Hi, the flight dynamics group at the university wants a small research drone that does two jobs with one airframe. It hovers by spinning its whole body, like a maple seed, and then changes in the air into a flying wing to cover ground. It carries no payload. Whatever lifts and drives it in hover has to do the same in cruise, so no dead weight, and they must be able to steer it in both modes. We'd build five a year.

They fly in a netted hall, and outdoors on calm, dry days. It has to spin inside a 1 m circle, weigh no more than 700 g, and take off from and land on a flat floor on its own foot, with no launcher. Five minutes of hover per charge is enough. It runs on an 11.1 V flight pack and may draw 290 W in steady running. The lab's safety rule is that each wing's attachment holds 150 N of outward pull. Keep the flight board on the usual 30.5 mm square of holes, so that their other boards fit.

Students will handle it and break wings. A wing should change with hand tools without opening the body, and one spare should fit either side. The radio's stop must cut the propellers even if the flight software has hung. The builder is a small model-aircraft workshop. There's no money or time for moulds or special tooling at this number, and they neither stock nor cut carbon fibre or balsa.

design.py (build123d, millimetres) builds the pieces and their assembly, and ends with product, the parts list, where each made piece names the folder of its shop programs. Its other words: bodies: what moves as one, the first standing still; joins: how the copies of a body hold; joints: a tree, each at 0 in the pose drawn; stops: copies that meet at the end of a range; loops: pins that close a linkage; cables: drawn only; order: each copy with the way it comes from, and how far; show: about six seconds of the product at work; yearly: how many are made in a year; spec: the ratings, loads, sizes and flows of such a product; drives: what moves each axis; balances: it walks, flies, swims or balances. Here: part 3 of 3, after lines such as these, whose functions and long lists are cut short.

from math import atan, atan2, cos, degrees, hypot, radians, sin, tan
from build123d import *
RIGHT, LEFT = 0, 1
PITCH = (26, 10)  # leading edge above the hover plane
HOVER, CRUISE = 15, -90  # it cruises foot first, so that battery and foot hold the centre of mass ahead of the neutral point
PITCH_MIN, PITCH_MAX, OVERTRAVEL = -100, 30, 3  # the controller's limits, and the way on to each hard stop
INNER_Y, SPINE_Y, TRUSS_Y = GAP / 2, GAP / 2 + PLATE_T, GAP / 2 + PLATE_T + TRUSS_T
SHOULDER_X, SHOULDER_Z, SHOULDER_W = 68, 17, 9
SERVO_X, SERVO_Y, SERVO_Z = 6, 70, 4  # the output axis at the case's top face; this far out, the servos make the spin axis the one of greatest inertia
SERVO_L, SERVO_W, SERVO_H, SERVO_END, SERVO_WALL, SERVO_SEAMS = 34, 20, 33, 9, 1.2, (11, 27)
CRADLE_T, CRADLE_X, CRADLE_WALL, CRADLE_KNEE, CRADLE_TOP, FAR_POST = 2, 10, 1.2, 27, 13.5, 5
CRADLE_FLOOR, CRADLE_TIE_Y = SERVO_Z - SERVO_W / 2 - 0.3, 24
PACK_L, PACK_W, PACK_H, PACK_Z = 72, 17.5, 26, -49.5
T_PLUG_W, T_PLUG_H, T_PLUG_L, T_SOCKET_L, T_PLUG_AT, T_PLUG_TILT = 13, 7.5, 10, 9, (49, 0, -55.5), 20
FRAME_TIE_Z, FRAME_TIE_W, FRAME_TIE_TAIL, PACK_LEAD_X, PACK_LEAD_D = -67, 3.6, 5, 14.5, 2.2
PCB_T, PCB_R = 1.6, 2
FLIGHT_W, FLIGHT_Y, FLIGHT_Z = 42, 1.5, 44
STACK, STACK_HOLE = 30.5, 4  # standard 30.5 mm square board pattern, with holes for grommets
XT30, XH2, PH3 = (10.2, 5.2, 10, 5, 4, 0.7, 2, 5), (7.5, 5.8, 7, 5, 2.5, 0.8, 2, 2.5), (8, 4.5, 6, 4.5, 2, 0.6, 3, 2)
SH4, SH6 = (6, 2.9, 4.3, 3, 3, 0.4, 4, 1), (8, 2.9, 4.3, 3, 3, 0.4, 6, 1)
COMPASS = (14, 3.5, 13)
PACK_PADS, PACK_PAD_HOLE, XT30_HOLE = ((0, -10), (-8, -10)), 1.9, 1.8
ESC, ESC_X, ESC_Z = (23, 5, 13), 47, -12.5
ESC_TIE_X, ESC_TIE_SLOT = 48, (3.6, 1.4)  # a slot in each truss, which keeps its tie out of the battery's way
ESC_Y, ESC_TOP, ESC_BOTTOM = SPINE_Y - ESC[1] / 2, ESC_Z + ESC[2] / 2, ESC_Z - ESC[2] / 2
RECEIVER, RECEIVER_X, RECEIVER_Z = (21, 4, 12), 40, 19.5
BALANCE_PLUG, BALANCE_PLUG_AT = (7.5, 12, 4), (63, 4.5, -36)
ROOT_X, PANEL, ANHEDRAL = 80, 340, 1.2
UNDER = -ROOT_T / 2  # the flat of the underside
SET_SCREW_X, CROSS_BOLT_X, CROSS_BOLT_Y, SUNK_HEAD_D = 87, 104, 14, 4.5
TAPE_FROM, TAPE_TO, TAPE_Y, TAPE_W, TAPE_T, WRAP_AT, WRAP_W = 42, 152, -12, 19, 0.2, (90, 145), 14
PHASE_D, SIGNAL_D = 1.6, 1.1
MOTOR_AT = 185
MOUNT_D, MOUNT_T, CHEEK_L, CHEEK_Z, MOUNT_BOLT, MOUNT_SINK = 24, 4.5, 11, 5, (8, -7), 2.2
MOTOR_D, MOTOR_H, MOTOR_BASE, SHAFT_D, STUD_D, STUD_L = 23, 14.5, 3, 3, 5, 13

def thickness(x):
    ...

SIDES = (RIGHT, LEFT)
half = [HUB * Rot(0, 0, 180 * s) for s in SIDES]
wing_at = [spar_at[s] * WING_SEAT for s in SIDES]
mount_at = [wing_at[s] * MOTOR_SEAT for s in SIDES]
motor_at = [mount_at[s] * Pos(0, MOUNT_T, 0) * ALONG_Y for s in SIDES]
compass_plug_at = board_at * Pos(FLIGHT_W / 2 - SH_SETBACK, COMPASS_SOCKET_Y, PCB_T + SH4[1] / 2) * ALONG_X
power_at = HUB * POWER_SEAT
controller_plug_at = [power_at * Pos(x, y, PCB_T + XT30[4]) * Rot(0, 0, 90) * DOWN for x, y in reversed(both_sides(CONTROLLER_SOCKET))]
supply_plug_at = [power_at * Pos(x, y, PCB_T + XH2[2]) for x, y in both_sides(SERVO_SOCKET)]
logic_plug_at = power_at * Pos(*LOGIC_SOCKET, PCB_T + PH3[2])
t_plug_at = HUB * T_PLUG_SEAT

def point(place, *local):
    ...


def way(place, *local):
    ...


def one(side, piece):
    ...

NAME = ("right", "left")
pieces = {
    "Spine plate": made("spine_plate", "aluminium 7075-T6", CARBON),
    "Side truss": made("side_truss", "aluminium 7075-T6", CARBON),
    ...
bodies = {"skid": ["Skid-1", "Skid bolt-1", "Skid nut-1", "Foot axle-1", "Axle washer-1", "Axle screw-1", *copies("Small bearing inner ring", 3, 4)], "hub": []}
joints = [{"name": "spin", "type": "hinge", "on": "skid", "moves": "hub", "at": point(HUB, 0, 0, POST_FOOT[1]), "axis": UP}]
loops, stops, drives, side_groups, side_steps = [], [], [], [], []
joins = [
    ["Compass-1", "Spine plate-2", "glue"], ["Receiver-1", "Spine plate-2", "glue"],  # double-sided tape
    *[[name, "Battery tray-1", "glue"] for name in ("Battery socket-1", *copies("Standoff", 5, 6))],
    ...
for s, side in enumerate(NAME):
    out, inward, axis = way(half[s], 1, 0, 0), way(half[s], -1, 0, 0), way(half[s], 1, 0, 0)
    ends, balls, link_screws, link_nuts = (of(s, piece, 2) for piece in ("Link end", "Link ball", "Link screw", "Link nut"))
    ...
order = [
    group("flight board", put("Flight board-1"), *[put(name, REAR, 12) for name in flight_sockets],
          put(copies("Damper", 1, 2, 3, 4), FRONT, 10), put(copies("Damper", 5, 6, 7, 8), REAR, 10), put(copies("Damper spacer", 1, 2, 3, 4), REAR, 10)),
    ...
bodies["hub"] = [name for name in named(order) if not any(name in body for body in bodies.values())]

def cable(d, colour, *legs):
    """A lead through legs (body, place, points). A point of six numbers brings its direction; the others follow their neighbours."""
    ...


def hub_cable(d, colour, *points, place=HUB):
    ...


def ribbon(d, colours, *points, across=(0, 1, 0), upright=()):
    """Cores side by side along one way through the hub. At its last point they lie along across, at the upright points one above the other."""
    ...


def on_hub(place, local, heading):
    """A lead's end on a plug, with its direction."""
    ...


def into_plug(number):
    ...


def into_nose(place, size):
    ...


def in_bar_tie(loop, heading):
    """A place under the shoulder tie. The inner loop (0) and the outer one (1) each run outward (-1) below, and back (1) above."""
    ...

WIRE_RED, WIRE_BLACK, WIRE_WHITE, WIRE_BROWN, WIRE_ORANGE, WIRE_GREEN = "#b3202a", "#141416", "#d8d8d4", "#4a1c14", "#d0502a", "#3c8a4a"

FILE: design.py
SERVO_CORES, PAIR = (WIRE_BROWN, WIRE_RED, WIRE_ORANGE), (WIRE_RED, WIRE_BLACK)
LEAD_X, LEAD_Y, ARM_SIDE = SERVO_H - SERVO_X, SERVO_Y + SERVO_END - SERVO_L + 5, CRADLE_X + SIGNAL_D / 2 + 0.05
TIED_Y = SPINE_Y + PACK_LEAD_D / 2 + 0.05
cables = []
for k, colour in enumerate(PAIR):
    pole, (pad_x, pad_y) = 1 - 2 * k, PACK_PADS[k]
    cables += [
        # From the pack to its plug, and from the socket in a loop under the frame tie to the power board
        hub_cable(PACK_LEAD_D, colour, (PACK_L / 2, -6.5, -31 + 1.5 * pole, 1, 0, 0), (60, -5.5 - pole, -31 + 1.5 * pole, 1, 0, 0), (70 + pole, -3 - 2 * pole, -41 + 0.5 * pole, 0, 0.2, -1),
                  on_hub(t_plug_at, (T_PLUG_L, -3 * pole, 0), (-1, 0, 0))),
        hub_cable(PACK_LEAD_D, colour, on_hub(t_plug_at, (-T_SOCKET_L, -3 * pole, 0), (-1, 0, 0)), (33.5, -2.5 * pole, -68, 0, 0.1, -1), (34.5, 5 - 1.2 * pole, -81 - pole),
                  (28, 16, -87 - 1.2 * pole), (18 - 1.2 * pole, 17, -81 - 0.6 * pole), (PACK_LEAD_X - 1.2 * pole, TIED_Y, FRAME_TIE_Z, 0, 0, 1),
                  (11 - 2.5 * pole, 18.5, -54), on_hub(power_at, (pad_x, pad_y, PCB_T + 1), (0.4, 1, -0.1)))]
    cables += [
        # Controller supplies: both leave through a rear truss window, clear of the battery's way
        hub_cable(2, colour, (42 - 1.1 * pole, SPINE_Y - 1.3, ESC_BOTTOM, 0, 0, -1), (41.5 - 1.1 * pole, 13, -27.5, 0, 1, -1), (39 - pole, 33, -33 - pole), (27, 43, -35 - 2 * pole, -1, 0, 0),
                  on_hub(controller_plug_at[RIGHT], (-2.5 * pole, 0, -XT30[2]), (0, 0, 1))),
        hub_cable(2, colour, (1.1 * pole - 42, 1.3 - SPINE_Y, ESC_BOTTOM, 0, 0, -1), (1.1 * pole - 42, -2, -27.5, 0, 1, 0), (1.1 * pole - 42, 12, -28), (pole - 39, 33, -33 - pole),
                  (-27, 43, -35 - 2 * pole, 1, 0, 0), on_hub(controller_plug_at[LEFT], (-2.5 * pole, 0, -XT30[2]), (0, 0, 1)))]
for s, side in enumerate(NAME):
    # The phases cross to the far truss and are tied there, pass under the outer bearing, and hang slack, for the whole pitch range, to the tape on the wing.
    for k, colour in zip((-1, 0, 1), ("#2a62a8", "#b9c0cc", WIRE_BLACK)):
        step, under, low = k * (PHASE_D + 0.1), UNDER - PHASE_D / 2 - 0.1, -thickness(MOTOR_AT) / 2 - PHASE_D / 2 - 0.3
        rail, level = PHASE_D / 2 + 0.05 - SPINE_Y, ESC_Z - 1.6 + step
        cables.append(cable(
            PHASE_D, colour,
            ("hub", half[s], [(ESC_X - ESC[0] / 2, ESC_Y, level, -1, 0, 0), (29.5, 3, level, 0, -1, 0), (29.5, -4.6, level, 0, -1, 0), (35.5, rail, level, 1, 0, 0),
                              (ESC_TIE_X + 1, rail, level, 1, 0, 0), (SHOULDER_X - SHOULDER_W / 2, -6.6, step - 10.8, 1, 0.05, 0.05), (SHOULDER_X + SHOULDER_W / 2, -6.6, step - 10.8, 1, -0.1, -0.1)]),
            (f"{side} wing", wing_at[s], [(8, step + 1, -19), (24, step + 2, -19), (TAPE_FROM - 1, TAPE_Y + step, under, 1, 0, 0), (TAPE_TO + 1, TAPE_Y + step, under, 1, 0, 0)]),
            (f"{side} wing", mount_at[s], [(-19 - step, -16, low, 0, 1, 0), (-19 - step, -2, low, 0, 1, 0), (-MOTOR_D / 2 + 0.8, MOUNT_T + 1.5, -4 + 1.2 * step, 1, 0, 0)])))
    cables.append(cable(1.2, WIRE_GREEN, (f"{side} wing", mount_at[s], [(-17, 2, 1.5), (-23, 2, 0.5), (-25, 2, -4.5), (-20, 2, -9), (-14.5, 2, -7), (-13.5, 2, -1)])))
cables += [
    # Throttle leads; the left one's spare length is tied to the shoulder bar
    *ribbon(SIGNAL_D, (WIRE_BLACK, WIRE_RED), (-ESC_X + 8, -ESC_Y, ESC_TOP, 0, 0, 1), (-38, -7, 4), (-35, -5, 18), (-30, -10, 26), (-25, -21, 29), (-26, -28, 23), (-34, -20, 17), in_bar_tie(0, -1),
            (-69, -18, 12, -1, 0, 0), (-74, -18, 17), (-69, -18, 22, 1, 0, 0), in_bar_tie(0, 1), (-40, -13, 24, 0, 0, 1), (-41, -6, 31), (-41, 4, 35), into_plug(1)),
    *ribbon(SIGNAL_D, (WIRE_BLACK, WIRE_WHITE), (ESC_X - 8, ESC_Y, ESC_TOP, 0, 0, 1), (37, 7, 6), (31, 7, 19), (18, 7.5, 23.5), (0, 7.5, 24), (-24, 7.5, 23.5), (-38, 8, 28), (-42.5, 7.5, 36), into_plug(2)),
    # Servo pulse leads, each tied to its cradle; the right one's spare length shares the shoulder tie
    *ribbon(SIGNAL_D, SERVO_CORES, (-LEAD_X, LEAD_Y, SERVO_Z + 3, -1, 0, 0), (-33, 44, 7, 0, -1, 0), (-23, 36, 7), (-ARM_SIDE, CRADLE_TIE_Y, 7, 0, -1, 0), (-13.5, 18, 11), (-23, 17, 22),
            (-31, 8, 30), (-30, -5, 32), (-26, -17, 36), (-18, -24, 34), (-19, -33, 28), (-29, -31, 21), (-37, -22, 14), in_bar_tie(1, -1), (-69, -18, 10, -1, 0, 0), (-76, -18, 17), (-69, -18, 24, 1, 0, 0),
            in_bar_tie(1, 1), (-42, -13.5, 25, 0, 0, 1), (-44, -6, 33), (-44, 4, 38), into_plug(3), upright=(3, 4)),
    *ribbon(SIGNAL_D, SERVO_CORES, (LEAD_X, -LEAD_Y, SERVO_Z + 3, 1, 0, 0), (33, -44, 7, 0, 1, 0), (23, -36, 7), (ARM_SIDE, -CRADLE_TIE_Y, 7, 0, 1, 0), (13.5, -18, 11), (25, -16, 22),
            (26, -3, 30), (25, 12, 36), (28, 18, 48.5), (38, 19, 48), (42.5, 12, 47), into_plug(5), upright=(3, 4)),
    # Servo supplies
    *ribbon(1.4, PAIR, (-LEAD_X, LEAD_Y, SERVO_Z - 4, -1, 0, 0), (-33, 48, -5), (-27, 45, -18), (-14, 38, -25), into_nose(supply_plug_at[RIGHT], XH2), across=(1, 0, 0)),
    *ribbon(1.4, PAIR, (LEAD_X, -LEAD_Y, SERVO_Z - 4, 1, 0, 0), (37, -42, 0), (41, -26, -3), (34, -10, -6), (32, 4, -6), (32, 17, -7), (27, 31, -14), (16, 36, -24), into_nose(supply_plug_at[LEFT], XH2), across=(1, 0, 0)),
    # Ground, 5 V and sense line
    *ribbon(1.3, (WIRE_BLACK, WIRE_RED, WIRE_WHITE), on_hub(logic_plug_at, (0, 0, PH3[4]), (0, 0, 1)), (-4, 40, -29), (-22, 47, -29), (-43, 34, -26), (-45, 15, -25.5), (-50, 5, -18), (-53, 6.5, 5), (-50, 6.5, 24), (-46, 7, 41), into_plug(4)),
    # Receiver, compass and the battery's balance lead
    *ribbon(1, SERVO_CORES, (RECEIVER_X - RECEIVER[0] / 2, -7.5, 23, -1, 0, 0), (24, -4.5, 24), (22.5, 2, 26), (22.5, 12, 30), (22.5, 16, 39), (28, 19, 44), (36, 17, 44.5), (40, 11, 45), into_plug(6)),
    *ribbon(0.8, (WIRE_RED, WIRE_BLACK, WIRE_GREEN, WIRE_GREEN), (-COMPASS[0] / 2, COMPASS[1] / 2 - INNER_Y, FLIGHT_Z, -1, 0, 0), (-18, -6, 43), (-27, -2.5, 37), (-28, 2.5, 35),
            into_nose(compass_plug_at, SH4), across=(0, 0, 1)),
    *[hub_cable(1, colour, (PACK_L / 2, 6.5, -36 + 1.1 * k, 1, 0, 0), (BALANCE_PLUG_AT[0] - BALANCE_PLUG[0] / 2, BALANCE_PLUG_AT[1] + 2.5 * k, BALANCE_PLUG_AT[2], 1, 0, 0))
      for k, colour in zip((-1.5, -0.5, 0.5, 1.5), (WIRE_BLACK, WIRE_BLACK, WIRE_BLACK, WIRE_RED))],
    hub_cable(0.9, WIRE_WHITE, (RECEIVER_X + RECEIVER[0] / 2, -8, 18.5, 1, 0, 0), (54.5, -8, 22.5), (50, -7, 28), (36, -5, 43), (23.5, -4, 56)),
    hub_cable(1, WIRE_BLACK, (RECEIVER_X - 7, -8, RECEIVER_Z + RECEIVER[2] / 2, 0, 0, 1), (26, -6, 34), (14, -3, 35), (-2, -3, 35), (-8, -3, 42), (-7, -3, 56), (-13, -3, 66), (-22, -2, 76), (-37, 0, 88, -1, 0, 1)),
    hub_cable(0.9, WIRE_WHITE, (-37, 0, 88, -1, 0, 1), (-47, 0, 101), (-49, 0, 112)),
    hub_cable(1.6, WIRE_GREEN, (13, -15, -44), (3, -17, -55), (-3, -16, -67), (-1, -14, -73), (4, -13, -78), (6, -11.5, -84)),
]


def pose(right, left, spins, turns):
    """Both wings' pitch, and the turns that the craft and the propellers have made."""
    return {"right servo": right - PITCH[RIGHT], "left servo": left - PITCH[LEFT], "spin": 360 * spins, "right propeller": 360 * turns, "left propeller": 360 * turns}


product = {
    "name": "Tailsitter hybrid VTOL drone",
    "yearly": 5,
    "pieces": pieces,
    "bodies": bodies,
    "joins": joins,
    "joints": joints,
    "loops": loops,
    "stops": stops,
    "drives": drives,
    "balances": True,
    "cables": cables,
    "order": order,
    "show": [
        {"move": pose(HOVER, HOVER, 0.5, 2), "seconds": 1},
        {"move": pose(HOVER + 12, HOVER - 12, 1, 5), "seconds": 0.7, "steady": True},
        {"move": pose(HOVER - 12, HOVER + 12, 1.5, 8), "seconds": 0.7, "steady": True},
        {"move": pose(CRUISE, CRUISE, 2, 12), "seconds": 1.5},
        {"move": pose(PITCH_MIN, 2 * CRUISE - PITCH_MIN, 2, 15), "seconds": 0.7},
        {"move": pose(*PITCH, 2, 19), "seconds": 1.4}],
    "spec": {"grams": 550, "volts": 11.1, "watts": 290, "size": [2 * (ROOT_X + PANEL), None, None],
             "mates": [["Flight board-1", f"holes {STACK}"]],
             # Each wing's centrifugal pull, with margin over the 110 N of the governed spin, and each propeller's thrust. The two pulls act
             # together and cancel in the spine plates, so the foot feels neither; they are listed one by one
             "loads": [*[{"on": one(s, "Wing"), "newtons": 150, "way": way(half[s], 1, 0, 0), "at": point(half[s], CROSS_BOLT_X, 0, 0)} for s in SIDES],
                       *[{"on": one(s, "Motor mount"), "newtons": 4, "way": way(motor_at[s], 0, 0, 1)} for s in SIDES]]},
}
